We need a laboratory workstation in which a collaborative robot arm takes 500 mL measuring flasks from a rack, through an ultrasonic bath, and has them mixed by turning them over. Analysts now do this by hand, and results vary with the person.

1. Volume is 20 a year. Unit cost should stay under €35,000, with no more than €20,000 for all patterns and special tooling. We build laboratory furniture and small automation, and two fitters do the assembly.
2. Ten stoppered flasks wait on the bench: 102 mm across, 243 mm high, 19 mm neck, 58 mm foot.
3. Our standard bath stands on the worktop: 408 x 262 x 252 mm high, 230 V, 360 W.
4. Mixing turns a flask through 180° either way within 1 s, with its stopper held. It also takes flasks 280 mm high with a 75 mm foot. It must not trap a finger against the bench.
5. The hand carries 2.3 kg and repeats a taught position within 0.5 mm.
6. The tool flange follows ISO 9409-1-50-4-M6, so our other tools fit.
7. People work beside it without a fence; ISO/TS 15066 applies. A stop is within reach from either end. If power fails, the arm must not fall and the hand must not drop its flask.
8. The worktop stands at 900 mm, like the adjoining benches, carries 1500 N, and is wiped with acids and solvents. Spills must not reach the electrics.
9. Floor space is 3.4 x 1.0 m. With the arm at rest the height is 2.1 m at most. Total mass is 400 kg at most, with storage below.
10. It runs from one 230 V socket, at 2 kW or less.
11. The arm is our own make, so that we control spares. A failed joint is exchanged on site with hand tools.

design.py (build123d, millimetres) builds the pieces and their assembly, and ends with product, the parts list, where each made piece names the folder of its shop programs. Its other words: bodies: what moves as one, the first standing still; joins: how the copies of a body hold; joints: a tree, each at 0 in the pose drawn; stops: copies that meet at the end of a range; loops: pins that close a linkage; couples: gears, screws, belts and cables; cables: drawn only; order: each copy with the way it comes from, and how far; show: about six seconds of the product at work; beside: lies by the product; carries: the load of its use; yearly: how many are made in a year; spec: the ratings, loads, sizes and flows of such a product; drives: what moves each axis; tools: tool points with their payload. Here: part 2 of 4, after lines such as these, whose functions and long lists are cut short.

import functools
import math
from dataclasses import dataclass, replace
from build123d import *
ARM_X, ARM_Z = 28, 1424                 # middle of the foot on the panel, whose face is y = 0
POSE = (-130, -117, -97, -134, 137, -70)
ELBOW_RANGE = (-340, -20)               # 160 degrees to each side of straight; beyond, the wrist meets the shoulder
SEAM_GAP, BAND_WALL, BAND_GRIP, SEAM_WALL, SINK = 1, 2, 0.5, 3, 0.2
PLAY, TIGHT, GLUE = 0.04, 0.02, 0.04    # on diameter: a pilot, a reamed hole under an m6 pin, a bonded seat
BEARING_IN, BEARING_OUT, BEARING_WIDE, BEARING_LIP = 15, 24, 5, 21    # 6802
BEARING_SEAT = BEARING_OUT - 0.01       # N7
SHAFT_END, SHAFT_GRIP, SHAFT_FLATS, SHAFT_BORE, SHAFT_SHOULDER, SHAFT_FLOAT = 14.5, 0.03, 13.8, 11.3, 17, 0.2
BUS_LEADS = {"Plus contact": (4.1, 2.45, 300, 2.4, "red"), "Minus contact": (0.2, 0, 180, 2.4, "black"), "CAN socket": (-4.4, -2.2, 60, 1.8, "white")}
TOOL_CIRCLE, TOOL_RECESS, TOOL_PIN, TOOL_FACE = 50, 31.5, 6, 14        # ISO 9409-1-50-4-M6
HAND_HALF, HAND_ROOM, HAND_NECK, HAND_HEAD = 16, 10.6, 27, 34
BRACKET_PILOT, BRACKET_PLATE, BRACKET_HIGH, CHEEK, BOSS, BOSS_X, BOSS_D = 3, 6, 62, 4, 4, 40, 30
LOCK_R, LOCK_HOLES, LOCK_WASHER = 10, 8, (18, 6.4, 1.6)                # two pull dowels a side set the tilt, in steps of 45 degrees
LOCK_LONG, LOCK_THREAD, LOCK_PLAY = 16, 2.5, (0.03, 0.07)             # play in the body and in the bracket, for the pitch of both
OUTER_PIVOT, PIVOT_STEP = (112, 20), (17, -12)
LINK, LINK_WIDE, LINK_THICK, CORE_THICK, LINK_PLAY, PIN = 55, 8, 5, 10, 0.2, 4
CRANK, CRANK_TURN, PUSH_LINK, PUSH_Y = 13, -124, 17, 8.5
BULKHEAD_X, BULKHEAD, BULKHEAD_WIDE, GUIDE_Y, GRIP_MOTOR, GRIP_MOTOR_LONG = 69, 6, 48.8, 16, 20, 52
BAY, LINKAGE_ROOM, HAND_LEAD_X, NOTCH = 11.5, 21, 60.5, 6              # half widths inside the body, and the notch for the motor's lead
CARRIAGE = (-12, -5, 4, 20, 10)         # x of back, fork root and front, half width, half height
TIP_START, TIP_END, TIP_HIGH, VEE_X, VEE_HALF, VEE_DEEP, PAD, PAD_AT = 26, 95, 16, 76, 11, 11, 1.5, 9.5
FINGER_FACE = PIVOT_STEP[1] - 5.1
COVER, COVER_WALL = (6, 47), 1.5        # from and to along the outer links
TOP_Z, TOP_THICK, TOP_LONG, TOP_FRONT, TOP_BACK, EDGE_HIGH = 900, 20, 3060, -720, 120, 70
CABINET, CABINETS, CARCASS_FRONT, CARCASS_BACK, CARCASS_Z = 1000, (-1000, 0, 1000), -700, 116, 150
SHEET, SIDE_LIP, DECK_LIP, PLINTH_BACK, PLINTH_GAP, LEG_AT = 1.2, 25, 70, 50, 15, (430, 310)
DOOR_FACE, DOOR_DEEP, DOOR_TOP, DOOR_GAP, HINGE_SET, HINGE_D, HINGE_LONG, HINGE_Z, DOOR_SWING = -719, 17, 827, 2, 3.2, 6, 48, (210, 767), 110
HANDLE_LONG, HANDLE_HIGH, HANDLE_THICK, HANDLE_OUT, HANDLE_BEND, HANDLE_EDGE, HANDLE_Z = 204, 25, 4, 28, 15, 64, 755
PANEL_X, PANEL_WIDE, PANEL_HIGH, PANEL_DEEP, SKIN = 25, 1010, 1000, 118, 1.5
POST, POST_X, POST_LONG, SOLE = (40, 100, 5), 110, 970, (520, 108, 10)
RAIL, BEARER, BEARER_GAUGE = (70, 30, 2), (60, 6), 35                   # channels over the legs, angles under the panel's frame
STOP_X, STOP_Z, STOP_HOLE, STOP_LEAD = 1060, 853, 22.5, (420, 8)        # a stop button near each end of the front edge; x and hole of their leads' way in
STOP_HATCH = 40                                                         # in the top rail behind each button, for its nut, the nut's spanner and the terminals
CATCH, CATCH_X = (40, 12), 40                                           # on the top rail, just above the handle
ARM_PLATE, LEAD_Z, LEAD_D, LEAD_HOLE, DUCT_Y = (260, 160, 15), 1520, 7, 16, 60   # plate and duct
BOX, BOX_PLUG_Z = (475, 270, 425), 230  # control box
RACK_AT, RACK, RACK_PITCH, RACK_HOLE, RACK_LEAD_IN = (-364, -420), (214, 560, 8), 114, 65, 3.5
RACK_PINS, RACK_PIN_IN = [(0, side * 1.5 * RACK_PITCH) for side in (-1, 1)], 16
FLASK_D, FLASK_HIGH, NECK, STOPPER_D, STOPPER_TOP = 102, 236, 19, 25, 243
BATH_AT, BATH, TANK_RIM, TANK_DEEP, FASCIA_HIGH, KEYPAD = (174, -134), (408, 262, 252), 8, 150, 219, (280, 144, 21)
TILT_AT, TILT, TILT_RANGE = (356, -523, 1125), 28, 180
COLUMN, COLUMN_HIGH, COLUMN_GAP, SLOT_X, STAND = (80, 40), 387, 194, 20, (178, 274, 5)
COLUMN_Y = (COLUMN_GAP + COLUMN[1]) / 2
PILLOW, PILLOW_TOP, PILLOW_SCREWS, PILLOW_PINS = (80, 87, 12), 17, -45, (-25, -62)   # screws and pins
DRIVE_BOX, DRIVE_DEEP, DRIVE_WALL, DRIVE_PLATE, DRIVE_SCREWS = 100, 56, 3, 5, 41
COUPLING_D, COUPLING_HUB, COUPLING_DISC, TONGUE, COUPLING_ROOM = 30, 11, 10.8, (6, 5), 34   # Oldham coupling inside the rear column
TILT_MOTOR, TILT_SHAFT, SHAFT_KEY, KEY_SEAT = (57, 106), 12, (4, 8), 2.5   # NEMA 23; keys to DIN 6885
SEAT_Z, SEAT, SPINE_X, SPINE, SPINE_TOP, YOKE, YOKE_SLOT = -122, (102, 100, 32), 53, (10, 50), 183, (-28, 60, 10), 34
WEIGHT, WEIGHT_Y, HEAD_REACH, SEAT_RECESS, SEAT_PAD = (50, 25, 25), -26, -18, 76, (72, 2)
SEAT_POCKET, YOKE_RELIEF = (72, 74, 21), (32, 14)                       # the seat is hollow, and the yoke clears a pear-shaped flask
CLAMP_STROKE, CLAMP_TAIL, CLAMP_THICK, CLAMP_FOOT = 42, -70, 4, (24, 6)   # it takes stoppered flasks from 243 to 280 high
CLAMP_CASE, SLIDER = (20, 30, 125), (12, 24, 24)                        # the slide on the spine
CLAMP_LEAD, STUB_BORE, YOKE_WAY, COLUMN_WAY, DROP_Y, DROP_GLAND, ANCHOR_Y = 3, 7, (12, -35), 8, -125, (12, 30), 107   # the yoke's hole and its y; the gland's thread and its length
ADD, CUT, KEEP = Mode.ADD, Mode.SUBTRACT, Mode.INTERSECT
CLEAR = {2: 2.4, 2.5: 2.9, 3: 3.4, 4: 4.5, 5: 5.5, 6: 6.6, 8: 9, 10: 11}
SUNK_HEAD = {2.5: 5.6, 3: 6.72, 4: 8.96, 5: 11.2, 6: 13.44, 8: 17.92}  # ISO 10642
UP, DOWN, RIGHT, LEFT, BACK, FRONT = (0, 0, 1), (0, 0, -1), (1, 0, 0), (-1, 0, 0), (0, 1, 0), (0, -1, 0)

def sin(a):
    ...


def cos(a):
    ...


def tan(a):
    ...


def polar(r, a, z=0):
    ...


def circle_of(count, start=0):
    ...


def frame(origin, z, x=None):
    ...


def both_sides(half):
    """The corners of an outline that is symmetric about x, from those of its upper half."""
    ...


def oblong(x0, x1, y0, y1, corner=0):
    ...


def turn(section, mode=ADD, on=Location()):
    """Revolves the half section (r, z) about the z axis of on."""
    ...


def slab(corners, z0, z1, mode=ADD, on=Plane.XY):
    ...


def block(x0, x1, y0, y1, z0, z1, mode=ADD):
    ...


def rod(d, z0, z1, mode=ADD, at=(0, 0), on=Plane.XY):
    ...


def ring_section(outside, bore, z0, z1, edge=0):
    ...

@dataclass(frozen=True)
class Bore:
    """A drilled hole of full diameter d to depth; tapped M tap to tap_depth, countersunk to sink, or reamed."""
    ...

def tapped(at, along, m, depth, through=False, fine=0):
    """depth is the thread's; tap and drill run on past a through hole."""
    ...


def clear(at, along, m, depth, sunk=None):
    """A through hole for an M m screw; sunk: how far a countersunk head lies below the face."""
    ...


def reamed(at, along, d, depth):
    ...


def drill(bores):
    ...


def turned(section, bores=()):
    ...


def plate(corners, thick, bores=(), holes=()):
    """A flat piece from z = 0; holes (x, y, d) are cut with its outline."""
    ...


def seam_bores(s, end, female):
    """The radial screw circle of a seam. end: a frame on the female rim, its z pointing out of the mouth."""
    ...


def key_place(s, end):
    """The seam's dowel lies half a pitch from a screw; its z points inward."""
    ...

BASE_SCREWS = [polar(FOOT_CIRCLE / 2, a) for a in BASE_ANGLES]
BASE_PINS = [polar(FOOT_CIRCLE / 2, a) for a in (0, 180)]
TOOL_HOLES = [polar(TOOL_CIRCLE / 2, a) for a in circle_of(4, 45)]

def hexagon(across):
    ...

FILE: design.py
def make_screw(standard, m, long):
    r, key = m / 2, {2: 1.5, 2.5: 2, 3: 2.5, 4: 3, 5: 4, 6: 5, 8: 6}[m]
    shank = [(0, -long), (r, -long, m / 10)]
    if standard == "ISO4762":
        head, high = {2: 3.8, 2.5: 4.5, 3: 5.5, 4: 7, 5: 8.5, 6: 10, 8: 13}[m] / 2, m
        section = [*shank, (r, 0), (head, 0), (head, high, m / 12), (0, high)]
    elif standard == "ISO7380":
        head, high, key = {2.5: 4.7, 3: 5.7, 4: 7.6, 6: 10.5}[m] / 2, 0.55 * m, 0.65 * m
        section = [*shank, (r, 0), (head, 0), (head, 0.2 * high), (0.72 * head, 0.72 * high), (0.45 * head, high), (0, high)]
    elif standard == "ISO10642":
        head, high, key = SUNK_HEAD[m] / 2, 0, 0.65 * m
        section = [*shank, (r, r - head), (head, 0), (0, 0)]
    else:   # ISO4026 set screw
        high, key, section = 0, m / 2, [*shank, (r, 0), (0, 0)]
    with BuildPart() as p:
        turn(section)
        slab(hexagon(key), high - 0.4 * m, high, CUT)
    return p.part


def make_tapping_screw(long):
    return turned([(0, -long), (0.5, -long), (2.4, 3.8 - long), (2.4, 0), (4.55, 0), (4.55, 4, 1.5), (0, 4)])


def make_nut(m):
    across, high = {6: (10, 5.2), 8: (13, 6.8), 10: (16, 8.4)}[m]
    return plate(hexagon(across), high, holes=[(0, 0, m)])


def make_dowel(d, long):
    return turned([(0, 0), (d / 2, 0, d / 10), (d / 2, long, d / 10), (0, long)])


def pull_dowel_bores():
    return [tapped((0, 0, 0), UP, LOCK_THREAD, 6)]


def make_pull_dowel():
    """A screw draws it out by the thread at z = 0; the flat vents its blind hole."""
    with BuildPart() as p:
        turn([(0, 0), (PIN / 2, 0, 0.2), (PIN / 2, LOCK_LONG, 0.4), (0, LOCK_LONG)])
        block(PIN / 2 - 0.1, PIN, -PIN, PIN, 0, LOCK_LONG, CUT)
        drill(pull_dowel_bores())
    return p.part


def make_grommet(hole, wall, bore):
    r = hole / 2
    return turned([(bore / 2, -1.5), (r + 2, -1.5, 0.5), (r + 2, 0), (r, 0), (r, wall), (r + 2, wall), (r + 2, wall + 1.5, 0.5), (bore / 2, wall + 1.5)])


def make_gland(m, thread, cord, high):
    """For a cord of this diameter; z = 0 bears on the wall."""
    r = m / 2
    return turned([(cord / 2, -thread), (r, -thread, 0.8), (r, 0), (r + m / 7, 0), (r + m / 7, high / 4), (r + m / 12, high / 4), (r + m / 12, high, -m / 4), (cord / 2, high)])


def make_duct_gland():
    """Split, so that it closes round a plugged lead; it seals it on a collar above the worktop, on which z = 0 bears."""
    r, bore = DUCT_D / 2, LEAD_D / 2
    return turned([(bore, -30), (r, -30, 0.8), (r, 0), (r + 4, 0), (r + 4, 4), (r + 2, 4), (r + 2, 18, 2), (bore, 18)])


def make_stop_button():
    """For a 22.5 mm hole; z = 0 bears on the sheet."""
    return turned([(0, -13.5), (10.5, -13.5, 1), (10.5, -7), (11, -7), (11, 0), (14, 0), (14, 4), (8, 4), (8, 12), (16, 12), (16, 22, -6), (0, 22)])


def make_earth_stud():
    """Its wide flange is the seat of the ring terminal."""
    return turned([(0, 0), (8, 0), (8, 1), (3, 1), (3, 10, 0.6), (0, 10)])


def make_ring_terminal(m):
    with BuildPart() as p:
        slab(both_sides([(-m, m, -m), (m, m, 1 - m), (m, 2), (m + 12, 2)]), 0, 1)
        block(m + 5, m + 12, -2, 2, 1, 4)
        rod(CLEAR[m] - 0.2, 0, 1, CUT)
    return p.part


LOCK_WASHERS = {4: (8, 4.3, 0.5), 5: (10, 5.3, 0.6), 6: (11, 6.4, 0.7), 8: (15, 8.4, 0.8)}   # DIN 6798 A, drawn flat; their teeth bite through the coating and carry the earth


# ================================================================ gripper
INNER_PIVOT = (OUTER_PIVOT[0] + PIVOT_STEP[0], OUTER_PIVOT[1] + PIVOT_STEP[1])
PIVOTS = [(x, side * y) for x, y in (OUTER_PIVOT, INNER_PIVOT) for side in (1, -1)]
LID_SCREWS = [(x, side * y) for x, y in ((19, 20), (96, 28)) for side in (1, -1)]
BULKHEAD_SCREWS = [(BULKHEAD_X + BULKHEAD / 2, side * 11.8) for side in (1, -1)]
BOSS_FACE, LOCK_PINS = HAND_NECK + CHEEK + BOSS, (BOSS_X - LOCK_R, BOSS_X + LOCK_R)


def crank_tip(swing):
    return OUTER_PIVOT[0] + CRANK * cos(swing + CRANK_TURN), OUTER_PIVOT[1] + CRANK * sin(swing + CRANK_TURN)


def carriage_x(swing):
    """x of the carriage's pins."""
    x, y = crank_tip(swing)
    return x - math.sqrt(PUSH_LINK ** 2 - (y - PUSH_Y) ** 2)


def bracket_bores():
    """Flange screws and the flange's dowel; pivot screws and the ring of dowel holes of the tilting mount."""
    ring = [polar(LOCK_R, a) for a in circle_of(LOCK_HOLES)]
    return ([clear((0, y, -x), RIGHT, 6, BRACKET_PLATE) for x, y, _ in TOOL_HOLES] + [reamed((0, 0, -TOOL_CIRCLE / 2), RIGHT, TOOL_PIN - TIGHT, BRACKET_PLATE)],
            [clear((BOSS_X, side * BOSS_FACE, 0), (0, -side, 0), 6, CHEEK + BOSS) for side in (1, -1)]
            + [reamed((BOSS_X + x, side * BOSS_FACE, z), (0, -side, 0), PIN + LOCK_PLAY[1], CHEEK + BOSS) for side in (1, -1) for x, z, _ in ring])


def bracket_side(back=0):
    r = BOSS_D / 2
    return both_sides([(back, BRACKET_HIGH / 2), (BRACKET_PLATE, BRACKET_HIGH / 2), (BRACKET_PLATE, r, -5.5), (BOSS_X + r, r, -r)])


BRACKET_FACE = oblong(-HAND_NECK - CHEEK, HAND_NECK + CHEEK, -BRACKET_HIGH / 2, BRACKET_HIGH / 2, (BRACKET_HIGH - BOSS_D) / 2 - 0.5)


def make_bracket():
    with BuildPart() as p:
        slab(bracket_side(), -HAND_NECK - CHEEK, HAND_NECK + CHEEK, on=Plane.XZ)
        slab(BRACKET_FACE, 0, BOSS_X + BOSS_D, KEEP, Plane.YZ)
        rod(BOSS_D - 1, -BOSS_FACE, BOSS_FACE, at=(BOSS_X, 0), on=Plane.XZ)
        slab(both_sides([(BRACKET_PLATE, HAND_NECK, -3), (BOSS_X + BOSS_D, HAND_NECK)]), -BRACKET_HIGH, BRACKET_HIGH, CUT)
        rod(TOOL_RECESS - PLAY, -BRACKET_PILOT, 0, on=Plane.YZ)                     # pilot and dowel to ISO 9409-1-50
        drill(sum(bracket_bores(), []))
    return p.part


def hand_outline():
    neck = HAND_NECK - 0.05
    return both_sides([(10.5, neck, -5), (62, neck, -40), (84, HAND_HEAD, -40), (119, HAND_HEAD, -5), (123, 17, -8), (136, 13, -5)])


BULKHEAD_SLOT = oblong(BULKHEAD_X - 0.05, BULKHEAD_X + BULKHEAD + 0.05, -BULKHEAD_WIDE / 2 - 2.1, BULKHEAD_WIDE / 2 + 2.1, -2)   # its flanks take the screw's thrust
LEAD_WAY = [(22, 5), (HAND_LEAD_X + NOTCH / 2, 5), (HAND_LEAD_X + NOTCH / 2, 34), (HAND_LEAD_X - NOTCH / 2, 34), (HAND_LEAD_X - NOTCH / 2, 19, -5), (31, 19, -6), (22, 10)]


def hand_room():
    """Motor bay and the linkage's room, which is open ahead"""
    wall = BULKHEAD_SLOT[0][0]
    return both_sides([(14, BAY, -3.5), (wall, BAY, -2), (wall, LINKAGE_ROOM, -3.5), (106, LINKAGE_ROOM, -2), (106, 45), (150, 45)])


def hand_body_bores():
    """Pivots and lid screws from below; then the tilting mount's screws and dowels from the sides."""
    return ([reamed((x, y, HAND_ROOM), UP, PIN + 0.03, HAND_HALF - HAND_ROOM) for x, y in PIVOTS] + [tapped((x, y, -HAND_ROOM), UP, 3, 7.5) for x, y in LID_SCREWS],
            [tapped((BOSS_X, side * HAND_NECK, 0), (0, -side, 0), 6, 10.5) for side in (1, -1)]
            + [reamed((x, side * HAND_NECK, 0), (0, -side, 0), PIN + LOCK_PLAY[0], LOCK_LONG - CHEEK - BOSS) for side in (1, -1) for x in LOCK_PINS])


def make_hand_body():
    with BuildPart() as p:
        slab(hand_outline(), -HAND_ROOM, HAND_HALF)
        chamfer(p.faces().sort_by(Axis.Z)[-1].edges(), 1)
        slab(hand_room(), -HAND_ROOM, HAND_ROOM, CUT)
        slab(BULKHEAD_SLOT, -HAND_ROOM, HAND_ROOM, CUT)
        slab(LEAD_WAY, -HAND_ROOM, NOTCH - HAND_ROOM, CUT)
        drill(sum(hand_body_bores(), []))
    return p.part


def make_lead_bush():
    """Slit, laid round the lead, and squeezed in its notch by the lid; drawn free."""
    return plate(oblong(-NOTCH / 2, NOTCH / 2, -NOTCH / 2 - 0.35, NOTCH / 2 + 0.35), 3, holes=[(0, 0, 4.2)])


def hand_lid_bores():
    thick = HAND_HALF - HAND_ROOM
    return [reamed((x, y, -HAND_HALF), UP, PIN - TIGHT, thick) for x, y in PIVOTS] + [clear((x, y, -HAND_HALF), UP, 3, thick, 0.1) for x, y in LID_SCREWS + BULKHEAD_SCREWS]


def make_hand_lid():
    with BuildPart() as p:
        slab(hand_outline(), -HAND_HALF, -HAND_ROOM)
        chamfer(p.faces().sort_by(Axis.Z)[0].edges(), 1)
        drill(hand_lid_bores())
    return p.part


GRIP_MOTOR_SCREWS = [(0, side * 7) for side in (1, -1)]


def bulkhead_bores():
    """The plate's x lies across the gripper and its y upward"""
    return ([reamed((0, 0, BULKHEAD), DOWN, 7, BULKHEAD)] + [reamed((side * GUIDE_Y, 0, BULKHEAD), DOWN, 3 - TIGHT, BULKHEAD) for side in (1, -1)]
            + [clear((x, y, BULKHEAD), DOWN, 2.5, BULKHEAD, 0.05) for x, y in GRIP_MOTOR_SCREWS],
            [tapped((y, -HAND_ROOM, BULKHEAD / 2), BACK, 3, 7.6) for _, y in BULKHEAD_SCREWS])


BULKHEAD_OUTLINE = oblong(-BULKHEAD_WIDE / 2, BULKHEAD_WIDE / 2, -HAND_ROOM, HAND_ROOM - 0.1)


def make_bulkhead():
    return plate(BULKHEAD_OUTLINE, BULKHEAD, sum(bulkhead_bores(), []))


def grip_motor_bores():
    return [tapped((x, y, 0), DOWN, 2.5, 5) for x, y in GRIP_MOTOR_SCREWS]


def make_grip_motor():
    r = GRIP_MOTOR / 2
    return turned([(0, -GRIP_MOTOR_LONG), (r, -GRIP_MOTOR_LONG, 1), (r, 0, 0.3), (3.48, 0), (3.48, 2), (2.05, 2), (2.05, -8), (0, -8)], grip_motor_bores())


def make_lead_screw():
    return turned([(0, -8), (2, -8), (2, 2.2), (3, 2.2), (3, 30, 0.5), (0, 30)])


FORK = CORE_THICK / 2 + LINK_PLAY       # inner faces of the link plates


def carriage_bores():
    """Lead screw and guides, then the pins"""
    back, root, _, _, high = CARRIAGE
    return ([tapped((root, 0, 0), LEFT, 6, root - back, through=True)] + [reamed((root, side * GUIDE_Y, 0), LEFT, 3.1, root - back) for side in (1, -1)],
            [reamed((0, side * PUSH_Y, high), DOWN, PIN - TIGHT, 2 * high) for side in (1, -1)])


def make_carriage():
    back, root, front, wide, high = CARRIAGE
    with BuildPart() as p:
        block(back, front, -wide, wide, -high, high)
        block(root, front, -wide, wide, -FORK, FORK, CUT)
        drill(sum(carriage_bores(), []))
    return p.part


def link_outline(long):
    r = LINK_WIDE / 2
    return oblong(-r, long + r, -r, r, -r)


def outer_link_outline():
    """The long arm along x, with the crank that the push link moves."""
    r, (ux, uy) = LINK_WIDE / 2, polar(1, CRANK_TURN)[:2]
    far, knee = CRANK + r, r / tan(CRANK_TURN / 2)
    return [(LINK + r, -r, -r), (LINK + r, r, -r), (knee, r, -r), (far * ux + r * uy, far * uy - r * ux, -r), (far * ux - r * uy, far * uy + r * ux, -r), (-knee, -r, -3)]


def link_bores(thick, *holes):
    return [reamed((x, y, thick), DOWN, d, thick) for x, y, d in holes]


RUNS, GRIPS = PIN + 0.1, PIN - TIGHT
LINKS = {"outer": (outer_link_outline(), LINK_THICK, link_bores(LINK_THICK, (0, 0, RUNS), (LINK, 0, GRIPS), (*polar(CRANK, CRANK_TURN)[:2], GRIPS))),
         "inner": (link_outline(LINK), LINK_THICK, link_bores(LINK_THICK, (0, 0, RUNS), (LINK, 0, GRIPS))),
         "push": (link_outline(PUSH_LINK), CORE_THICK, link_bores(CORE_THICK, (0, 0, RUNS), (PUSH_LINK, 0, RUNS)))}


def make_link(kind):
    return plate(*LINKS[kind])


TIP_SCREWS = [(x, -9) for x in (32, 41)]
CARRIER = ([(-4.5, 4.5, -4), (-4.5, -4, -4), (14, -16.5, -4), (22, -16.5, -2), (25, -13.5, -3.5), (46, -13.5, -1), (46, -4.5, -1), (24, -4.5, -6), (10, 4.5, -6)], CORE_THICK,
           link_bores(CORE_THICK, (0, 0, RUNS), (*PIVOT_STEP, RUNS)) + [tapped((x, y, CORE_THICK), DOWN, 3, CORE_THICK, through=True) for x, y in TIP_SCREWS])


def make_carrier():
    return plate(*CARRIER)


def make_fingertip():
    """A long tip, slid over the carrier's tongue; its vee of 90 degrees is steep enough to centre a flask's neck on rubber."""
    half, face = TIP_HIGH / 2, FINGER_FACE
    with BuildPart() as p:
        slab([(TIP_START, face), (VEE_X - VEE_HALF, face), (VEE_X, face + VEE_DEEP), (VEE_X + VEE_HALF, face), (TIP_END, face, -1), (TIP_END, -6, -3), (VEE_X, -2, -20), (TIP_START, -2)], -half, half)
        block(TIP_START, 46.8, -14, -4, -CORE_THICK / 2 - 0.5, CORE_THICK / 2, CUT)
        for at in TIP_SCREWS:
            rod(CLEAR[3] + 0.3, 0, half, CUT, at)
    return p.part


PAD_OUTLINE = oblong(-4.5, 4.5, -7, 7, -1)


def make_pad():
    return plate(PAD_OUTLINE, PAD)


SPACER = ring_section(LINK_WIDE, RUNS, 0, 2 * FORK)


def make_link_spacer():
    return turned(SPACER)


def make_finger_cover():
    """A channel between the outer links, which closes the finger's back."""
    r = LINK_WIDE / 2
    with BuildPart() as p:
        slab(oblong(*COVER, -r, r, -1), -FORK, FORK)
        block(COVER[0] + COVER_WALL, COVER[1] - COVER_WALL, -r, r - COVER_WALL, COVER_WALL - FORK, FORK - COVER_WALL, CUT)
    return p.part


# ================================================================ bench and panel
@dataclass(frozen=True)
class Pan:
    """Bent sheet: a face of wide x high on z = 0, with flanges up to z = deep on these sides ("+x", "-y", ...), each with an inward lip if one is given.
    holes (x, y, d) and slots (x, y, long, wide) lie in the face, flange_holes (side, y, z, d) in the x flange on that side, rail_holes (x, z, d) in the +y flange,
    lip_holes (x, y, d) in the lips."""
    wide: float
    high: float
    thick: float
    sides: tuple = ()
    deep: float = 0
    lip: float = 0
    holes: tuple = ()
    slots: tuple = ()
    flange_holes: tuple = ()
    lip_holes: tuple = ()
    rail_holes: tuple = ()

    def flat(self):
        """The face between the bends, whose inside radius is one thickness."""
        return [sign * (size / 2 - 2 * self.thick * (side in self.sides)) for side, sign, size in (("-x", -1, self.wide), ("+x", 1, self.wide), ("-y", -1, self.high), ("+y", 1, self.high))]


def make_pan(pan):
    t, (x0, x1, y0, y1) = pan.thick, pan.flat()
    end = [(2 * t, pan.deep, -2 * t), (2 * t - pan.lip, pan.deep), (2 * t - pan.lip, pan.deep - t), (t, pan.deep - t, -t)] if pan.lip else [(2 * t, pan.deep), (t, pan.deep)]
    flange = [(-t, 0), (2 * t, 0, -2 * t), *end, (t, t, -t), (-t, t)]
    roots = {"+x": ((x1, y1, 0), RIGHT, FRONT, y1 - y0), "-x": ((x0, y0, 0), LEFT, BACK, y1 - y0), "+y": ((x0, y1, 0), BACK, RIGHT, x1 - x0), "-y": ((x1, y0, 0), FRONT, LEFT, x1 - x0)}
    with BuildPart() as p:
        block(x0, x1, y0, y1, 0, t)
        for origin, out, along, long in map(roots.get, pan.sides):
            slab(flange, 0, long, on=Plane(origin, x_dir=out, z_dir=along))
        for x, y, d in pan.holes:
            rod(d, 0, t, CUT, (x, y))
        for x, y, long, wide in pan.slots:
            block(x - long / 2, x + long / 2, y - wide / 2, y + wide / 2, 0, t, CUT)
        for side, y, z, d in pan.flange_holes:
            rod(d, side * pan.wide / 2 - t, side * pan.wide / 2 + t, CUT, (y, z), Plane.YZ)
        for x, z, d in pan.rail_holes:
            rod(d, -pan.high / 2 - t, t - pan.high / 2, CUT, (x, z), Plane.XZ)
        for x, y, d in pan.lip_holes:
            rod(d, pan.deep - t, pan.deep, CUT, (x, y))
    return p.part


def corners_of(x, y):
    return [(a * x, b * y) for a in (-1, 1) for b in (-1, 1)]


ALL_SIDES = ("+x", "-x", "+y", "-y")
CARCASS_Y, CARCASS_DEEP = (CARCASS_FRONT + CARCASS_BACK) / 2, CARCASS_BACK - CARCASS_FRONT
ROOF_Z, FLOOR_Z = TOP_Z - TOP_THICK, CARCASS_Z + DECK_LIP
CARCASS_HIGH = ROOF_Z - CARCASS_Z
TIE_BOLTS, TOP_SCREWS, REAR_SCREW = (-300, 300), corners_of(440, 350), (15, 200)
REAR_SCREWS, MAINS_HOLE = corners_of(CABINET / 2 - REAR_SCREW[0], REAR_SCREW[1]), (380, -230, 16.5)
SOLE_Y = PANEL_DEEP - SKIN - SOLE[1] / 2
SOLE_BOLTS = [(ARM_X + x, SOLE_Y - 8 + y) for x, y in corners_of(200, 28)]
DUCTS, DUCT_D = [(ARM_X, DUCT_Y), (385, -335), (410, -50)], 32          # for the leads of arm, inverter and bath, with their plugs
ANCHORS = [(TILT_AT[0], TILT_AT[1] + side * ANCHOR_Y) for side in (-1, 1)]   # the inverter's screws, under its columns
INVERTER_HOLES = [(x, y, 6) for x, y in ANCHORS] + [(TILT_AT[0], TILT_AT[1] + DROP_Y, DROP_GLAND[0] + 1)]
DECK = (CABINET - 2 * SHEET, CARCASS_DEEP - 2 * SHEET, SHEET, ALL_SIDES, DECK_LIP)
ROOF_HOLES = tuple((x, y, 5.5) for x, y in TOP_SCREWS)
DOOR_WIDE, DOOR_HIGH = CABINET / 2 - HINGE_SET - DOOR_GAP / 2, DOOR_TOP - CARCASS_Z
DOOR_Z = (DOOR_TOP + CARCASS_Z) / 2
HANDLE_X = DOOR_WIDE / 2 - HANDLE_EDGE - HANDLE_LONG / 2                # from the door's middle toward its free edge


def door(hand):
    legs = [hand * HANDLE_X + side * (HANDLE_LONG - HANDLE_THICK) / 2 for side in (-1, 1)]
    return Pan(DOOR_WIDE, DOOR_HIGH, SHEET, ALL_SIDES, DOOR_DEEP, slots=tuple((x, DOOR_Z - HANDLE_Z, HANDLE_THICK + 0.4, HANDLE_HIGH + 0.4) for x in legs))


PANEL_Z = TOP_Z + PANEL_HIGH / 2
BACK_SCREWS = [(ARM_X + side * POST_X, TOP_Z + z) for side in (-1, 1) for z in (80, 500, 920)]
LIP_SCREWS = [(side * (PANEL_WIDE / 2 - 11.5), z) for side in (-1, 1) for z in (-420, 0, 420)]   # from the panel's middle
FOOT_HOLES = [(x, y, 7) for x, y, _ in BASE_SCREWS] + [(x, y, 6) for x, y, _ in BASE_PINS]

PANS = {
    "Cabinet side": Pan(CARCASS_DEEP, CARCASS_HIGH, SHEET, ("+x", "-x"), SIDE_LIP, holes=tuple((x, 200, CLEAR[6]) for x in TIE_BOLTS),
                        flange_holes=tuple((side, y, REAR_SCREW[0], 3.8) for side, y in corners_of(1, REAR_SCREW[1]))),
    "Cabinet floor": Pan(*DECK, holes=tuple((x, y, CLEAR[10]) for x, y in corners_of(*LEG_AT))),
    "Cabinet roof": Pan(*DECK, holes=ROOF_HOLES, rail_holes=tuple((side * (STOP_X - CABINET), ROOF_Z - STOP_Z, STOP_HATCH) for side in (-1, 1))),
    "Middle roof": Pan(*DECK, holes=ROOF_HOLES + tuple((x, CARCASS_Y - y, 10) for x, y in SOLE_BOLTS) + tuple((x, CARCASS_Y - y, DUCT_D) for x, y in DUCTS)
                       + tuple((x, CARCASS_Y - y, d) for x, y, d in INVERTER_HOLES), rail_holes=tuple((side * STOP_LEAD[0], ROOF_Z - STOP_Z, STOP_LEAD[1]) for side in (-1, 1))),
    "Leg rail": Pan(CABINET - 12, RAIL[0], RAIL[2], ("+y", "-y"), RAIL[1], holes=tuple((side * LEG_AT[0], 0, CLEAR[10]) for side in (-1, 1))),
    "Cabinet back": Pan(CABINET - 10, CARCASS_HIGH - 10, SHEET, holes=(MAINS_HOLE, *((x, y, 5.5) for x, y in REAR_SCREWS)),
                        slots=tuple((x, y, 120, 6) for x in (-150, 0, 150) for y in (-200, -180, -160, 200, 220, 240))),
    "Plinth": Pan(CABINET - 8, FLOOR_Z - SHEET - PLINTH_GAP, SHEET, ("+x", "-x"), 300),
    "Left door": door(1),
    "Right door": door(-1),
    "Panel front": Pan(PANEL_WIDE, PANEL_HIGH, SKIN, ("+x", "-x"), PANEL_DEEP - SKIN, 20,
                       tuple((ARM_X - PANEL_X + x, PANEL_Z - ARM_Z + y, d) for x, y, d in FOOT_HOLES + [(0, ARM_Z - LEAD_Z, LEAD_HOLE)]),
                       lip_holes=tuple((x, z, 3.8) for x, z in LIP_SCREWS)),
    "Panel top": Pan(PANEL_WIDE - 2 * SKIN, PANEL_DEEP - 3 * SKIN, SKIN, ALL_SIDES, 15),
    "Panel back": Pan(PANEL_WIDE - 6, PANEL_HIGH, SKIN, holes=tuple((x - PANEL_X, PANEL_Z - z, CLEAR[4]) for x, z in BACK_SCREWS) + tuple((x, z, 6) for x, z in LIP_SCREWS)),
}
WORKTOP_Y, WORKTOP_DEEP = (TOP_FRONT + 2 + TOP_BACK) / 2, TOP_BACK - TOP_FRONT - 2


def worktop_bores():
    return ([Bore((c + x, CARCASS_Y + y - WORKTOP_Y, 0), UP, 4.2, 16) for c in CABINETS for x, y in TOP_SCREWS]
            + [Bore((RACK_AT[0] + x, RACK_AT[1] + y - WORKTOP_Y, TOP_THICK), DOWN, 5.1, RACK_PIN_IN) for x, y in RACK_PINS]
            + [Bore((x, y - WORKTOP_Y, 0), UP, d, TOP_THICK + 1) for x, y, d in [(x, y, 10) for x, y in SOLE_BOLTS] + [(x, y, DUCT_D) for x, y in DUCTS] + INVERTER_HOLES])


def make_worktop():
    return plate(oblong(-TOP_LONG / 2, TOP_LONG / 2, -WORKTOP_DEEP / 2, WORKTOP_DEEP / 2), TOP_THICK, worktop_bores())


EDGE_ANGLE = (20, EDGE_HIGH, 2, TOP_LONG, [Bore((side * STOP_X, 0, STOP_Z - TOP_Z + EDGE_HIGH), BACK, STOP_HOLE, 2.5) for side in (-1, 1)])
BEARER_ANGLE = (BEARER[0], BEARER[0], BEARER[1], CARCASS_DEEP - 8, [Bore((y - CARCASS_Y, BEARER_GAUGE, 0), UP, 10, BEARER[1] + 0.5) for x, y in SOLE_BOLTS if x > ARM_X])


def make_angle(wide, high, t, long, bores=()):
    with BuildPart() as p:
        slab([(0, 0), (wide, 0), (wide, t), (t, t), (t, high), (0, high)], -long / 2, long / 2, on=Plane.YZ)
        if bores:
            drill(bores)
    return p.part


HANDLE_IN = SHEET + 2                   # the legs pass through the door and are welded behind it


def make_handle():
    x, t = HANDLE_LONG / 2, HANDLE_THICK
    half = [(x, HANDLE_IN), (x, -HANDLE_OUT, -HANDLE_BEND - t), (-x, -HANDLE_OUT, -HANDLE_BEND - t), (-x, HANDLE_IN)]
    with BuildPart() as p:
        slab(half + [(t - x, HANDLE_IN), (t - x, t - HANDLE_OUT, -HANDLE_BEND), (x - t, t - HANDLE_OUT, -HANDLE_BEND), (x - t, HANDLE_IN)], -HANDLE_HIGH / 2, HANDLE_HIGH / 2)
    return p.part


def make_hinge_leaf(fixed):
    """Origin on the pin, x toward the door's free edge, y into the cabinet."""
    r, half, third, deep = HINGE_D / 2, HINGE_LONG / 2, HINGE_LONG / 6, CARCASS_FRONT - DOOR_FACE + HINGE_SET
    with BuildPart() as p:
        if fixed:
            rod(HINGE_D, -half, half)
            slab([(-r, 0), (1.2 - r, 0), (1.2 - r, deep - 1.2), (20, deep - 1.2), (20, deep), (-r, deep)], -half, half)
            rod(HINGE_D + 0.4, -third - 0.1, third + 0.1, CUT)
            rod(3, -half, half)
        else:
            rod(HINGE_D, -third, third)
            block(-1.2, 0, 0, HINGE_SET + 1, -third, third)
            block(-1.2, 0, HINGE_SET + 0.2, HINGE_SET + DOOR_DEEP, -half, half)
            rod(3.1, -third, third, CUT)
    return p.part


CATCH_LONG = CARCASS_FRONT + SHEET - DOOR_FACE - SHEET


def make_catch():
    return plate(oblong(-CATCH[0] / 2, CATCH[0] / 2, -CATCH[1] / 2, CATCH[1] / 2, -1.5), CATCH_LONG)


LEG_TOP = FLOOR_Z - SHEET - RAIL[2]


def make_leg():
    """A key turns its spindle through the hollow stud, from inside the cabinet."""
    top = LEG_TOP
    with BuildPart() as p:
        turn([(0, 0), (28, 0), (28, 6), (12, 16), (12, 50), (16, 50), (16, top - 4), (25, top - 4), (25, top), (5, top), (5, top + 14, 0.8), (0, top + 14)])
        rod(6, top - 4, top + 14, CUT)
        slab(hexagon(5), top - 10, top - 4, CUT)
    return p.part


ARM_PLATE_SCREWS = corners_of(POST_X, 55)


def post_bores():
    """The post's origin is the middle of its foot."""
    z0, y = TOP_Z + SOLE[2], POST[1] / 2
    return ([tapped((0, -y, ARM_Z + z - z0), BACK, 5, POST[2], through=True) for x, z in ARM_PLATE_SCREWS if x > 0]
            + [tapped((0, y, z - z0), FRONT, 4, POST[2], through=True) for x, z in BACK_SCREWS if x > ARM_X])


def make_tube_length(wide, high, wall, long, corner, bores=()):
    with BuildPart() as p:
        slab(oblong(-wide / 2, wide / 2, -high / 2, high / 2, -corner), 0, long)
        slab(oblong(wall - wide / 2, wide / 2 - wall, wall - high / 2, high / 2 - wall, min(wall - corner, 0)), 0, long, CUT)
        if bores:
            drill(bores)
    return p.part


def make_panel_post():
    return make_tube_length(*POST, POST_LONG, 2 * POST[2], post_bores())


SOLE_PLATE = (oblong(-SOLE[0] / 2, SOLE[0] / 2, -SOLE[1] / 2, SOLE[1] / 2, -5), SOLE[2], [],
              [(x - ARM_X, y - SOLE_Y, 10) for x, y in SOLE_BOLTS] + [(0, DUCT_Y - SOLE_Y, DUCT_D + 10)] + [(side * POST_X, 0, 12) for side in (-1, 1)])
ARM_PLATE_BAR = ((-ARM_PLATE[0] / 2, ARM_PLATE[0] / 2), (-ARM_PLATE[1] / 2, ARM_PLATE[1] / 2), (0, ARM_PLATE[2]),
                  [tapped((x, y, ARM_PLATE[2]), DOWN, 6, ARM_PLATE[2], through=True) for x, y, _ in BASE_SCREWS]
                  + [reamed((x, y, ARM_PLATE[2]), DOWN, 5 - TIGHT, ARM_PLATE[2]) for x, y, _ in BASE_PINS]
                  + [clear((x, y, ARM_PLATE[2]), DOWN, 5, ARM_PLATE[2], 0.2) for x, y in ARM_PLATE_SCREWS])
# y of the sockets in its right side; each lead hangs in a drip loop below its socket
BOX_PLUGS = {name: 108 - 36 * k for k, name in enumerate(("arm", "mains", "bath", "tilt", "clamp", "right stop", "left stop"))}


def make_control_box():
    wide, deep, high = BOX
    with BuildPart() as p:
        slab(oblong(-wide / 2, wide / 2, 0, high, -12), -deep / 2, deep / 2, on=Plane.XZ)
        slab([(-80, high), (-60, high + 40), (60, high + 40), (80, high), (60, high), (48, high + 26), (-48, high + 26), (-60, high)], -12, 12, on=Plane.XZ)
        for y in BOX_PLUGS.values():
            rod(22, wide / 2, wide / 2 + 25, at=(y, BOX_PLUG_Z), on=Plane.YZ)
        for z in range(60, 160, 20):
            block(-200, -60, -deep / 2, 3 - deep / 2, z, z + 6, CUT)
    return p.part


def make_mains_plug():
    with BuildPart() as p:
        turn([(0, 0), (6, 0), (9, 25), (18, 35), (18, 55), (0, 55)])
        for x in (-9.5, 9.5):
            rod(4.8, 55, 74, at=(x, 0))
    return p.part


# ================================================================ rack, flasks, bath
RACK_PLACES = [(a * RACK_PITCH / 2, b * RACK_PITCH) for a in (-1, 1) for b in range(2, -3, -1)]
RACK_PLATE = (oblong(-RACK[0] / 2, RACK[0] / 2, -RACK[1] / 2, RACK[1] / 2, -2), RACK[2], [Bore((x, y, 0), UP, 5.5, 4.3) for x, y in RACK_PINS], [(x, y, RACK_HOLE) for x, y in RACK_PLACES])


def make_rack():
    r = RACK_HOLE / 2
    with BuildPart() as p:
        add(plate(*RACK_PLATE))
        for at in RACK_PLACES:
            turn([(0, RACK[2] - RACK_LEAD_IN), (r, RACK[2] - RACK_LEAD_IN), (r + RACK_LEAD_IN, RACK[2]), (0, RACK[2])], CUT, Pos(*at))
    return p.part


def make_flask():
    """It holds 500 mL to the middle of its neck."""
    def wall(t):
        return [(0, t), (29 - t, t, t - 4), (FLASK_D / 2 + 14 - 1.25 * t, 57, t - 42), (NECK / 2 - t, 101 - t, -14 - t), (NECK / 2 - t, FLASK_HIGH)]
    return turned(wall(0) + wall(1.5)[::-1])


def make_stopper():
    with BuildPart() as p:
        turn([(0, FLASK_HIGH - 23), (6, FLASK_HIGH - 23), (NECK / 2 - 1.5, FLASK_HIGH), (0, FLASK_HIGH)])
        slab([polar(STOPPER_D / 2 + 0.5, a)[:2] for a in circle_of(8)], FLASK_HIGH, STOPPER_TOP)
        rod(14, STOPPER_TOP - 1, STOPPER_TOP, CUT)
    return p.part


def make_bath():
    # The lower half holds its transducers, heater and generator
    wide, deep, high = BATH
    with BuildPart() as p:
        slab(oblong(-wide / 2, wide / 2, -deep / 2, deep / 2, -3), 0, high)
        slab(oblong(TANK_RIM - wide / 2, wide / 2 - TANK_RIM, TANK_RIM - deep / 2, deep / 2 - TANK_RIM, -25), high - TANK_DEEP, high, CUT)
    return p.part


BATH_DISPLAYS = ((-54, 135, 41), (51, 134, 86))                         # x, z, width
BATH_KEYS = [(side * 106 - 3, z) for side in (-1, 1) for z in (47, 71)]
BATH_STARTS = [(side * 63 - 2, 60) for side in (-1, 1)]
BATH_LAMPS = [(-26, 125), (0, 125)]


def make_tile(wide, high, thick):
    return plate(oblong(-wide / 2, wide / 2, -high / 2, high / 2, -1.5), thick)


# ================================================================ inverter
def column_outline():
    """Slotted profile 40 x 80 with six 8 mm slots."""
    def slot(x, y, a):
        shape = [(-4.1, 0), (-4.1, 2.5), (-8, 2.5), (-8, 6.5), (-4, 10.5), (4, 10.5), (8, 6.5), (8, 2.5), (4.1, 2.5), (4.1, 0)]
        return [(x + u * cos(a) - v * sin(a), y + u * sin(a) + v * cos(a)) for u, v in shape]
    x, y = COLUMN[0] / 2, COLUMN[1] / 2
    half = [(-x, -y, -3), *slot(-SLOT_X, -y, 0), *slot(SLOT_X, -y, 0), (x, -y, -3), *slot(x, 0, 90)]
    return half + [(-c[0], -c[1], *c[2:]) for c in half]


COLUMN_WALL = 3
COLUMN_VOID = oblong(-9.5, 9.5, COLUMN_WALL - COLUMN[1] / 2, COLUMN[1] / 2 - COLUMN_WALL, -2)
TILT_UP = TILT_AT[2] - TOP_Z - STAND[2]


def column_bores(driven):
    """Foot screws, the bearing plate's dowels, and the coupling's room or the lead's way in."""
    side = -1 if driven else 1
    dowels = zip(PILLOW_PINS, (5.02, 5.1))      # the upper one locates the plate, the lower one only keeps it upright
    return ([tapped((x, 0, 0), UP, 5, 13) for x in (-SLOT_X, SLOT_X)] + [reamed((0, side * COLUMN[1] / 2, TILT_UP + z), (0, -side, 0), d, 4) for z, d in dowels]
            + [Bore((0, side * COLUMN[1] / 2, TILT_UP), (0, -side, 0), *((COUPLING_ROOM, COLUMN[1] + 1) if driven else (COLUMN_WAY, COLUMN_WALL + 1)))])


def make_column(driven):
    with BuildPart() as p:
        slab(column_outline(), 0, COLUMN_HIGH)
        slab(COLUMN_VOID, 0, COLUMN_HIGH, CUT)
        drill(column_bores(driven))
    return p.part


def make_column_cap():
    with BuildPart() as p:
        slab(oblong(-COLUMN[0] / 2 - 1, COLUMN[0] / 2 + 1, -COLUMN[1] / 2 - 1, COLUMN[1] / 2 + 1, -3), 0, 4)
        slab(oblong(-9.3, 9.3, -16.8, 16.8, -2), -8, 0)
        slab(oblong(-7.3, 7.3, -14.8, 14.8, -1), -8, 0, CUT)
    return p.part


STAND_SCREWS = corners_of(SLOT_X, COLUMN_Y)
STAND_PLATE = (oblong(-STAND[0] / 2, STAND[0] / 2, -STAND[1] / 2, STAND[1] / 2, -1), STAND[2], [clear((x, y, 0), UP, 5, STAND[2], 0.1) for x, y in STAND_SCREWS]
               + [tapped((0, side * ANCHOR_Y, 0), UP, 5, STAND[2], through=True) for side in (-1, 1)] + [tapped((0, DROP_Y, 0), UP, DROP_GLAND[0], STAND[2], through=True, fine=1.5)])


def make_slot_nut():
    """For an 8 mm slot; z = 0 bears behind the slot's lips."""
    with BuildPart() as p:
        slab([(-7.5, 0), (7.5, 0), (7.5, -3.8), (4.5, -6), (-4.5, -6), (-7.5, -3.8)], -8, 8, on=Plane.XZ)
        rod(5, -6, 0, CUT)
    return p.part


def pillow_bores():
    """Screws and dowels through it; a tapped hole in each edge."""
    return ([clear((side * SLOT_X, PILLOW_SCREWS, PILLOW[2]), DOWN, 5, PILLOW[2], 0.1) for side in (-1, 1)] + [reamed((0, y, PILLOW[2]), DOWN, 5 - TIGHT, PILLOW[2]) for y in PILLOW_PINS],
            [tapped((side * PILLOW[0] / 2, PILLOW_TOP - 10, PILLOW[2] / 2), (-side, 0, 0), 6, 9) for side in (-1, 1)])


PILLOW_OUTLINE = oblong(-PILLOW[0] / 2, PILLOW[0] / 2, PILLOW_TOP - PILLOW[1], PILLOW_TOP, -2)


def make_pillow():
    """Bearing plate; z = 0 lies on the column."""
    thick, seat, lip = PILLOW[2], BEARING_SEAT / 2, BEARING_LIP / 2
    with BuildPart() as p:
        slab(PILLOW_OUTLINE, 0, thick)
        turn([(0, 0), (lip, 0), (lip, thick - BEARING_WIDE), (seat, thick - BEARING_WIDE), (seat, thick - 0.4), (seat + 0.4, thick), (0, thick)], CUT)
        drill(sum(pillow_bores(), []))
    return p.part


DRIVE_Y = COLUMN_GAP / 2 + COLUMN[1]
DRIVE_SQUARE = oblong(-DRIVE_BOX / 2, DRIVE_BOX / 2, -DRIVE_BOX / 2, DRIVE_BOX / 2, -1)
DRIVE_NUTS = [(-SLOT_X, -38), (SLOT_X, 38)]
TILT_MOTOR_SCREWS = corners_of(23.5, 23.5)                              # NEMA 23
DRIVE_FRONT = (DRIVE_SQUARE, DRIVE_PLATE, [tapped((x, y, 0), UP, 4, DRIVE_PLATE, through=True) for x, y in corners_of(DRIVE_SCREWS, DRIVE_SCREWS)]
               + [clear((x, y, 0), UP, 4, DRIVE_PLATE, 0.1) for x, y in TILT_MOTOR_SCREWS], [(0, 0, 38.4)] + [(x, y, CLEAR[5]) for x, y in DRIVE_NUTS])
DRIVE_REAR = (DRIVE_SQUARE, DRIVE_PLATE, [clear((x, y, 0), UP, 4, DRIVE_PLATE) for x, y in corners_of(DRIVE_SCREWS, DRIVE_SCREWS)], [(0, 0, TILT_MOTOR[0] - 2)])
COUPLING_Y = COLUMN_GAP / 2 + 2
COUPLING_END = COUPLING_Y + 2 * COUPLING_HUB + COUPLING_DISC + 0.2
STUB_END = COUPLING_Y + COUPLING_HUB - 0.5
KEY_TOP = TILT_SHAFT / 2 - KEY_SEAT + SHAFT_KEY[0]


def make_drive_tube():
    return make_tube_length(DRIVE_BOX, DRIVE_BOX, DRIVE_WALL, DRIVE_DEEP, 0)


def tilt_motor_bores():
    return [tapped((x, y, 0), UP, 4, 8) for x, y in TILT_MOTOR_SCREWS]


def make_tilt_motor():
    """z = 0 is its flange; gearhead and motor, then brake and encoder, follow along +z."""
    (square, long), half = TILT_MOTOR, TILT_MOTOR[0] / 2
    with BuildPart() as p:
        slab(oblong(-half, half, -half, half, 2), 0, DRIVE_DEEP - 1)
        rod(square - 3, DRIVE_DEEP - 1, long)
        rod(38.1, -2, 0)
        rod(15.1, -2, 10, CUT)
        drill(tilt_motor_bores())
    return p.part


def make_tilt_shaft():
    """With its key."""
    shoulder = COUPLING_END - DRIVE_Y - DRIVE_PLATE
    end, half = shoulder - COUPLING_HUB + 0.5, SHAFT_KEY[0] / 2
    with BuildPart() as p:
        turn([(0, end), (TILT_SHAFT / 2 + 0.006, end, 0.5), (TILT_SHAFT / 2 + 0.006, shoulder), (7.5, shoulder), (7.5, 10), (0, 10)])
        block(0, KEY_TOP, -half, half, end + 1, end + 1 + SHAFT_KEY[1])
    return p.part


def make_coupling_hub():
    """z = 0 bears on the shaft's shoulder; the tongue lies across the keyway."""
    half = (SHAFT_KEY[0] + PLAY) / 2
    with BuildPart() as p:
        rod(COUPLING_D, 0, COUPLING_HUB + TONGUE[1])
        for side in (-1, 1):
            block(side * TONGUE[0] / 2, side * COUPLING_D, -COUPLING_D, COUPLING_D, COUPLING_HUB, COUPLING_HUB + TONGUE[1], CUT)
        rod(TILT_SHAFT, 0, COUPLING_HUB + TONGUE[1], CUT)
        block(0, KEY_TOP + 0.2, -half, half, 0, COUPLING_HUB, CUT)
    return p.part


def make_coupling_disc():
    half, deep = (TONGUE[0] + PLAY) / 2, TONGUE[1]
    with BuildPart() as p:
        rod(COUPLING_D, 0, COUPLING_DISC)
        block(-half, half, -COUPLING_D, COUPLING_D, 0, deep, CUT)
        block(-COUPLING_D, COUPLING_D, -half, half, COUPLING_DISC - deep, COUPLING_DISC, CUT)
    return p.part


def make_shaft_key():
    side, long = SHAFT_KEY
    return plate(oblong(KEY_TOP - side, KEY_TOP, -side / 2, side / 2, 0.2), long)


STUB_D, STUB_IN = 12, 18
STUB_LOCK_Y = YOKE[1] - STUB_IN / 2     # a cross screw carries the drive's torque into the yoke
PILLOW_Y = COLUMN_GAP / 2 - PILLOW[2]
IDLE_END = PILLOW_Y + 7
STUB_KEYWAY = oblong(STUB_END - SHAFT_KEY[1] - 2.1, STUB_END + 4, -(SHAFT_KEY[0] + 0.02) / 2, (SHAFT_KEY[0] + 0.02) / 2, -2)   # along the stub and across it


def stub_section(driven):
    """Along z from the cradle's middle."""
    r, z0, journal, hub = (STUB_D + 2 * TIGHT) / 2, YOKE[1] - STUB_IN, BEARING_IN / 2 + 0.004, (TILT_SHAFT - PLAY) / 2
    end = [(journal, COUPLING_Y, 0.3), (hub, COUPLING_Y), (hub, STUB_END, 0.5), (0, STUB_END)] if driven else [(journal, IDLE_END, 0.5), (STUB_BORE / 2, IDLE_END, 0.5)]
    return [(0, z0) if driven else (STUB_BORE / 2, z0, 0.5), (r, z0, 0.5), (r, YOKE[1]), (SHAFT_SHOULDER / 2, YOKE[1]), (SHAFT_SHOULDER / 2, PILLOW_Y), (journal, PILLOW_Y), *end]


def stub_bores():
    r = STUB_D / 2 + TIGHT
    return [tapped(polar(r, TILT - 90, STUB_LOCK_Y), polar(1, TILT + 90), 4, 2 * r, through=True)]


def make_stub(driven):
    with BuildPart() as p:
        turn(stub_section(driven))
        if driven:
            slab(STUB_KEYWAY, TILT_SHAFT / 2 - KEY_SEAT, TILT_SHAFT, CUT, Plane((0, 0, 0), x_dir=UP, z_dir=RIGHT))
            drill(stub_bores())
    return p.part


SEAT_TOP = SEAT_Z + 4
SEAT_LOW = SEAT_TOP - SEAT[2]
SEAT_MID, HEAD_Z = SEAT_LOW + 13, SPINE_TOP - SPINE[0] / 2
SPINE_SCREWS = [(side * 15, z) for z in (SEAT_MID, 0, HEAD_Z) for side in (-1, 1)]
CHEEK_SCREWS = [(x, SEAT_MID) for x in (-34, 38)]
WEIGHT_SCREWS = [(WEIGHT_Y + side * 6, SEAT_MID + 2) for side in (-1, 1)]
CLAMP_Z, CLAMP_X = SPINE_TOP - SPINE[0], SPINE_X - CLAMP_CASE[0] / 2
CLAMP_SCREWS, CASE_SCREWS = [(CLAMP_X, side * 10) for side in (-1, 1)], [(0, CLAMP_Z - CLAMP_CASE[2] + z) for z in (12, 40)]


def spine_threads(z):
    return [tapped((SPINE_X, y, z), LEFT, 4, 11.5) for y, at in SPINE_SCREWS if at == z]


def yoke_bores():
    """Spine screws, the drive stub's cross screw, the lead's way to the idle stub, and the stubs' seats."""
    d, y = YOKE_WAY
    return (spine_threads(0) + [clear((0, STUB_LOCK_Y, YOKE[2]), DOWN, 4, YOKE[2] - STUB_D / 2 + 0.5), Bore((0, y, YOKE[2]), DOWN, d, 2 * YOKE[2] + 0.5, sink=d + 2)]
            + [Bore((0, side * YOKE[1], 0), (0, -side, 0), STUB_D, STUB_IN + 2, ream=True) for side in (1, -1)])


YOKE_OUTLINE = both_sides([(NECK / 2, YOKE_SLOT / 2, -YOKE_SLOT / 2), (YOKE[0], YOKE_SLOT / 2, 4), (YOKE[0], 40, -4), (-14, YOKE[1], -4), (16, YOKE[1], -4), (SPINE_X, SPINE[1] / 2)])
YOKE_ROOM = both_sides([(YOKE_RELIEF[0], YOKE_RELIEF[0], -YOKE_RELIEF[0]), (2 * YOKE[0], YOKE_RELIEF[0])])


def make_yoke():
    """Carries both stubs; the flask's neck leans in a slot that is open toward the arm."""
    with BuildPart() as p:
        slab(YOKE_OUTLINE, -YOKE[2], YOKE[2])
        slab(YOKE_ROOM, -YOKE[2], YOKE_RELIEF[1] - YOKE[2], CUT)
        drill(yoke_bores())
    return p.part


def seat_bores():
    return (spine_threads(SEAT_MID) + [tapped((SPINE_X - SEAT[0], y, z), RIGHT, 5, 11.5) for y, z in WEIGHT_SCREWS]
            + [tapped((x, side * SEAT[1] / 2, z), (0, -side, 0), 4, 9.5) for side in (1, -1) for x, z in CHEEK_SCREWS])


SEAT_OUTLINE = oblong(SPINE_X - SEAT[0], SPINE_X, -SEAT[1] / 2, SEAT[1] / 2)
SEAT_ROOM = oblong(SPINE_X - (SEAT[0] + SEAT_POCKET[0]) / 2, SPINE_X - (SEAT[0] - SEAT_POCKET[0]) / 2, -SEAT_POCKET[1] / 2, SEAT_POCKET[1] / 2, -11)


def make_seat():
    with BuildPart() as p:
        slab(SEAT_OUTLINE, SEAT_LOW, SEAT_TOP)
        rod(SEAT_RECESS, SEAT_Z - SEAT_PAD[1], SEAT_TOP, CUT)
        slab(SEAT_ROOM, SEAT_LOW, SEAT_LOW + SEAT_POCKET[2], CUT)
        drill(seat_bores())
    return p.part


def make_bar(x, y, z, bores):
    with BuildPart() as p:
        block(*x, *y, *z)
        drill(bores)
    return p.part


ACROSS = (-SPINE[1] / 2, SPINE[1] / 2)
WEIGHT_X = SPINE_X - SEAT[0] - WEIGHT[0]
BARS = {"Spine": ((SPINE_X, SPINE_X + SPINE[0]), ACROSS, (SEAT_LOW, SPINE_TOP), [clear((SPINE_X + SPINE[0], y, z), LEFT, 4, SPINE[0], 0.1) for y, z in SPINE_SCREWS + CASE_SCREWS]),
        "Clamp arm": ((HEAD_REACH, SPINE_X), ACROSS, (SPINE_TOP - SPINE[0], SPINE_TOP), spine_threads(HEAD_Z) + [clear((x, y, SPINE_TOP), DOWN, 3, SPINE[0]) for x, y in CLAMP_SCREWS]),
        "Counterweight": ((WEIGHT_X, WEIGHT_X + WEIGHT[0]), (WEIGHT_Y - WEIGHT[1] / 2, WEIGHT_Y + WEIGHT[1] / 2), (SEAT_MID + 2 - WEIGHT[2] / 2, SEAT_MID + 2 + WEIGHT[2] / 2),
                          [clear((x, y, z), along, 5, WEIGHT[0] / 2) for y, z in WEIGHT_SCREWS for x, along in ((WEIGHT_X, RIGHT), (WEIGHT_X + WEIGHT[0], LEFT))])}
SEAT_CHEEK = (oblong(SPINE_X - SEAT[0], SPINE_X, SEAT_LOW - 2, SEAT_TOP + 6, -2), 4, [], [(x, z, CLEAR[4]) for x, z in CHEEK_SCREWS])
CLAMP_PLATE_Z = SEAT_Z + STOPPER_TOP + CLAMP_FOOT[1]
CLAMP_FACE = SPINE_X - CLAMP_CASE[0]
SLIDER_SCREWS = [(CLAMP_FACE - SLIDER[0] / 2, side * 6) for side in (-1, 1)]
CLAMP_PLATE = (oblong(CLAMP_TAIL, CLAMP_FACE - 1, -12, 12, -3), CLAMP_THICK, [clear((x, y, CLAMP_THICK), DOWN, m, CLAMP_THICK, 0.1) for m, places in ((4, [(0, 0)]), (3, SLIDER_SCREWS)) for x, y in places])


def clamp_bores():
    return [tapped((x, y, CLAMP_Z), DOWN, 3, 7) for x, y in CLAMP_SCREWS] + [tapped((SPINE_X, y, z), LEFT, 4, 11.5) for y, z in CASE_SCREWS]


def slider_guide(play, z0, z1, mode):
    rod(10 + play, z0, z1, mode, (CLAMP_X, 0))
    block(CLAMP_FACE - 1, CLAMP_X, -3 - play / 2, 3 + play / 2, z0, z1, mode)


def make_clamp_case():
    """Its motor lies below the guide."""
    with BuildPart() as p:
        block(CLAMP_FACE, SPINE_X, -CLAMP_CASE[1] / 2, CLAMP_CASE[1] / 2, CLAMP_Z - CLAMP_CASE[2], CLAMP_Z)
        slider_guide(0.06, CLAMP_PLATE_Z - SLIDER[2] - 3, CLAMP_PLATE_Z + CLAMP_STROKE + 1, CUT)
        drill(clamp_bores())
    return p.part


def slider_bores():
    return [tapped((x, y, CLAMP_PLATE_Z), DOWN, 3, 7) for x, y in SLIDER_SCREWS]


def make_clamp_slider():
    low = CLAMP_PLATE_Z - SLIDER[2]
    with BuildPart() as p:
        block(CLAMP_FACE - SLIDER[0], CLAMP_FACE - 0.1, -SLIDER[1] / 2, SLIDER[1] / 2, low, CLAMP_PLATE_Z)
        slider_guide(0, low, CLAMP_PLATE_Z, ADD)
        drill(slider_bores())
    return p.part


def make_clamp_foot():
    """Screwed under the clamp plate; it presses on the stopper."""
    r, high = CLAMP_FOOT[0] / 2, CLAMP_FOOT[1]
    return turned([(2, -high), (r, -high, -1), (r, 0), (2, 0)])


def make_disc(d, thick):
    with BuildPart() as p:
        rod(d, 0, thick)
    return p.part


# ================================================================ where every copy stands, what holds it, and the order of assembly
PLACES, BODIES, JOINS, JOINTS, COUPLES, LOOPS, STOPS, DRIVES, CABLES, ORDER, SCREWS = {}, {"frame": []}, [], [], [], [], [], [], [], [], {}
WORLD = Location()
SCREW_KINDS = {"Cap screw": "ISO4762", "Button screw": "ISO7380", "Sunk screw": "ISO10642", "Set screw": "ISO4026"}


def put(piece, where, body="frame"):
    PLACES.setdefault(piece, []).append(where)
    BODIES.setdefault(body, []).append(f"{piece}-{len(PLACES[piece])}")
    return BODIES[body][-1]


def point(where, at=(0, 0, 0)):
    return [round(v, 3) for v in (where * Pos(at)).position]


def way(where, along):
    return [round(v, 6) for v in ((where * Pos(along)).position - where.position).normalized()]


def step(copies, where, source, travel):
    return {"put": [copies] if isinstance(copies, str) else list(copies), "from": way(where, source), "travel": travel}


def group(name, steps, where, source, travel):
    return [{"group": name, "steps": steps}, step("@" + name, where, source, travel)]


def first(*copies):
    return {"put": list(copies)}


def join(how, a, *others):
    JOINS.extend([a, b, how] for b in others)


def screws(kind, m, long, where, heads, source, body="frame", travel=None):
    """Like screws with their heads at these points, driven from one side: one step. All in arm, gripper and inverter take thread locker."""
    name = f"{kind} M{m:g}x{long}"
    SCREWS[name] = (SCREW_KINDS[kind], m, long)
    return step([put(name, where * frame(tuple(at), source), body) for at in heads], where, source, travel or long + 12)


def hinge(name, on, moves, where, at=(0, 0, 0), axis=UP, **more):
    JOINTS.append({"name": name, "type": "hinge", "on": on, "moves": moves, "at": point(where, at), "axis": way(where, axis), **more})


def cable(d, finish, *through):
    CABLES.append({"d": d, "finish": finish, "through": [[body, point(where, at), way(where, along)] for body, where, at, along in through]})


def bearing(where, fixed, turning):
    return put("Bearing outer ring", where, fixed), put("Bearing inner ring", where, turning)


def seam(s, end, body, band=None):
    """The radial screws of a seam, each from its own side, and the rubber band that is stretched over them."""
    steps = []
    for b in seam_bores(s, Location(), True):
        out = tuple(-v for v in b.along)
        steps.append(screws("Sunk screw", s.seam[0], 8, end, [Vector(b.at) + Vector(b.along) * SINK], out, body))
    return steps + [{"put": [put(band or f"{s.name} band", end, body)], "in_place": "opened"}]   # a closed ring, stretched and rolled over the link


def seam_key(s, end, spigot, body):
    key = put("Seam key", key_place(s, end), body)
    join("press", spigot, key)
    return step(key, key_place(s, end), DOWN, 12)


def bus_sockets(place, body):
    return [put(piece, place * Pos(0, y), body) for piece, (y, *_) in BUS_LEADS.items()]


def axis_range(name):
    return [end - POSE[AXES.index(name)] for end in (ELBOW_RANGE if name == "elbow" else (-360, 360))]


def twist(name):
    """How far the output has turned in its housing from the middle of its range, where the bus leads lie straight."""
    return sum(axis_range(name)) / (2 if name in HOUSING_MOVES else -2)
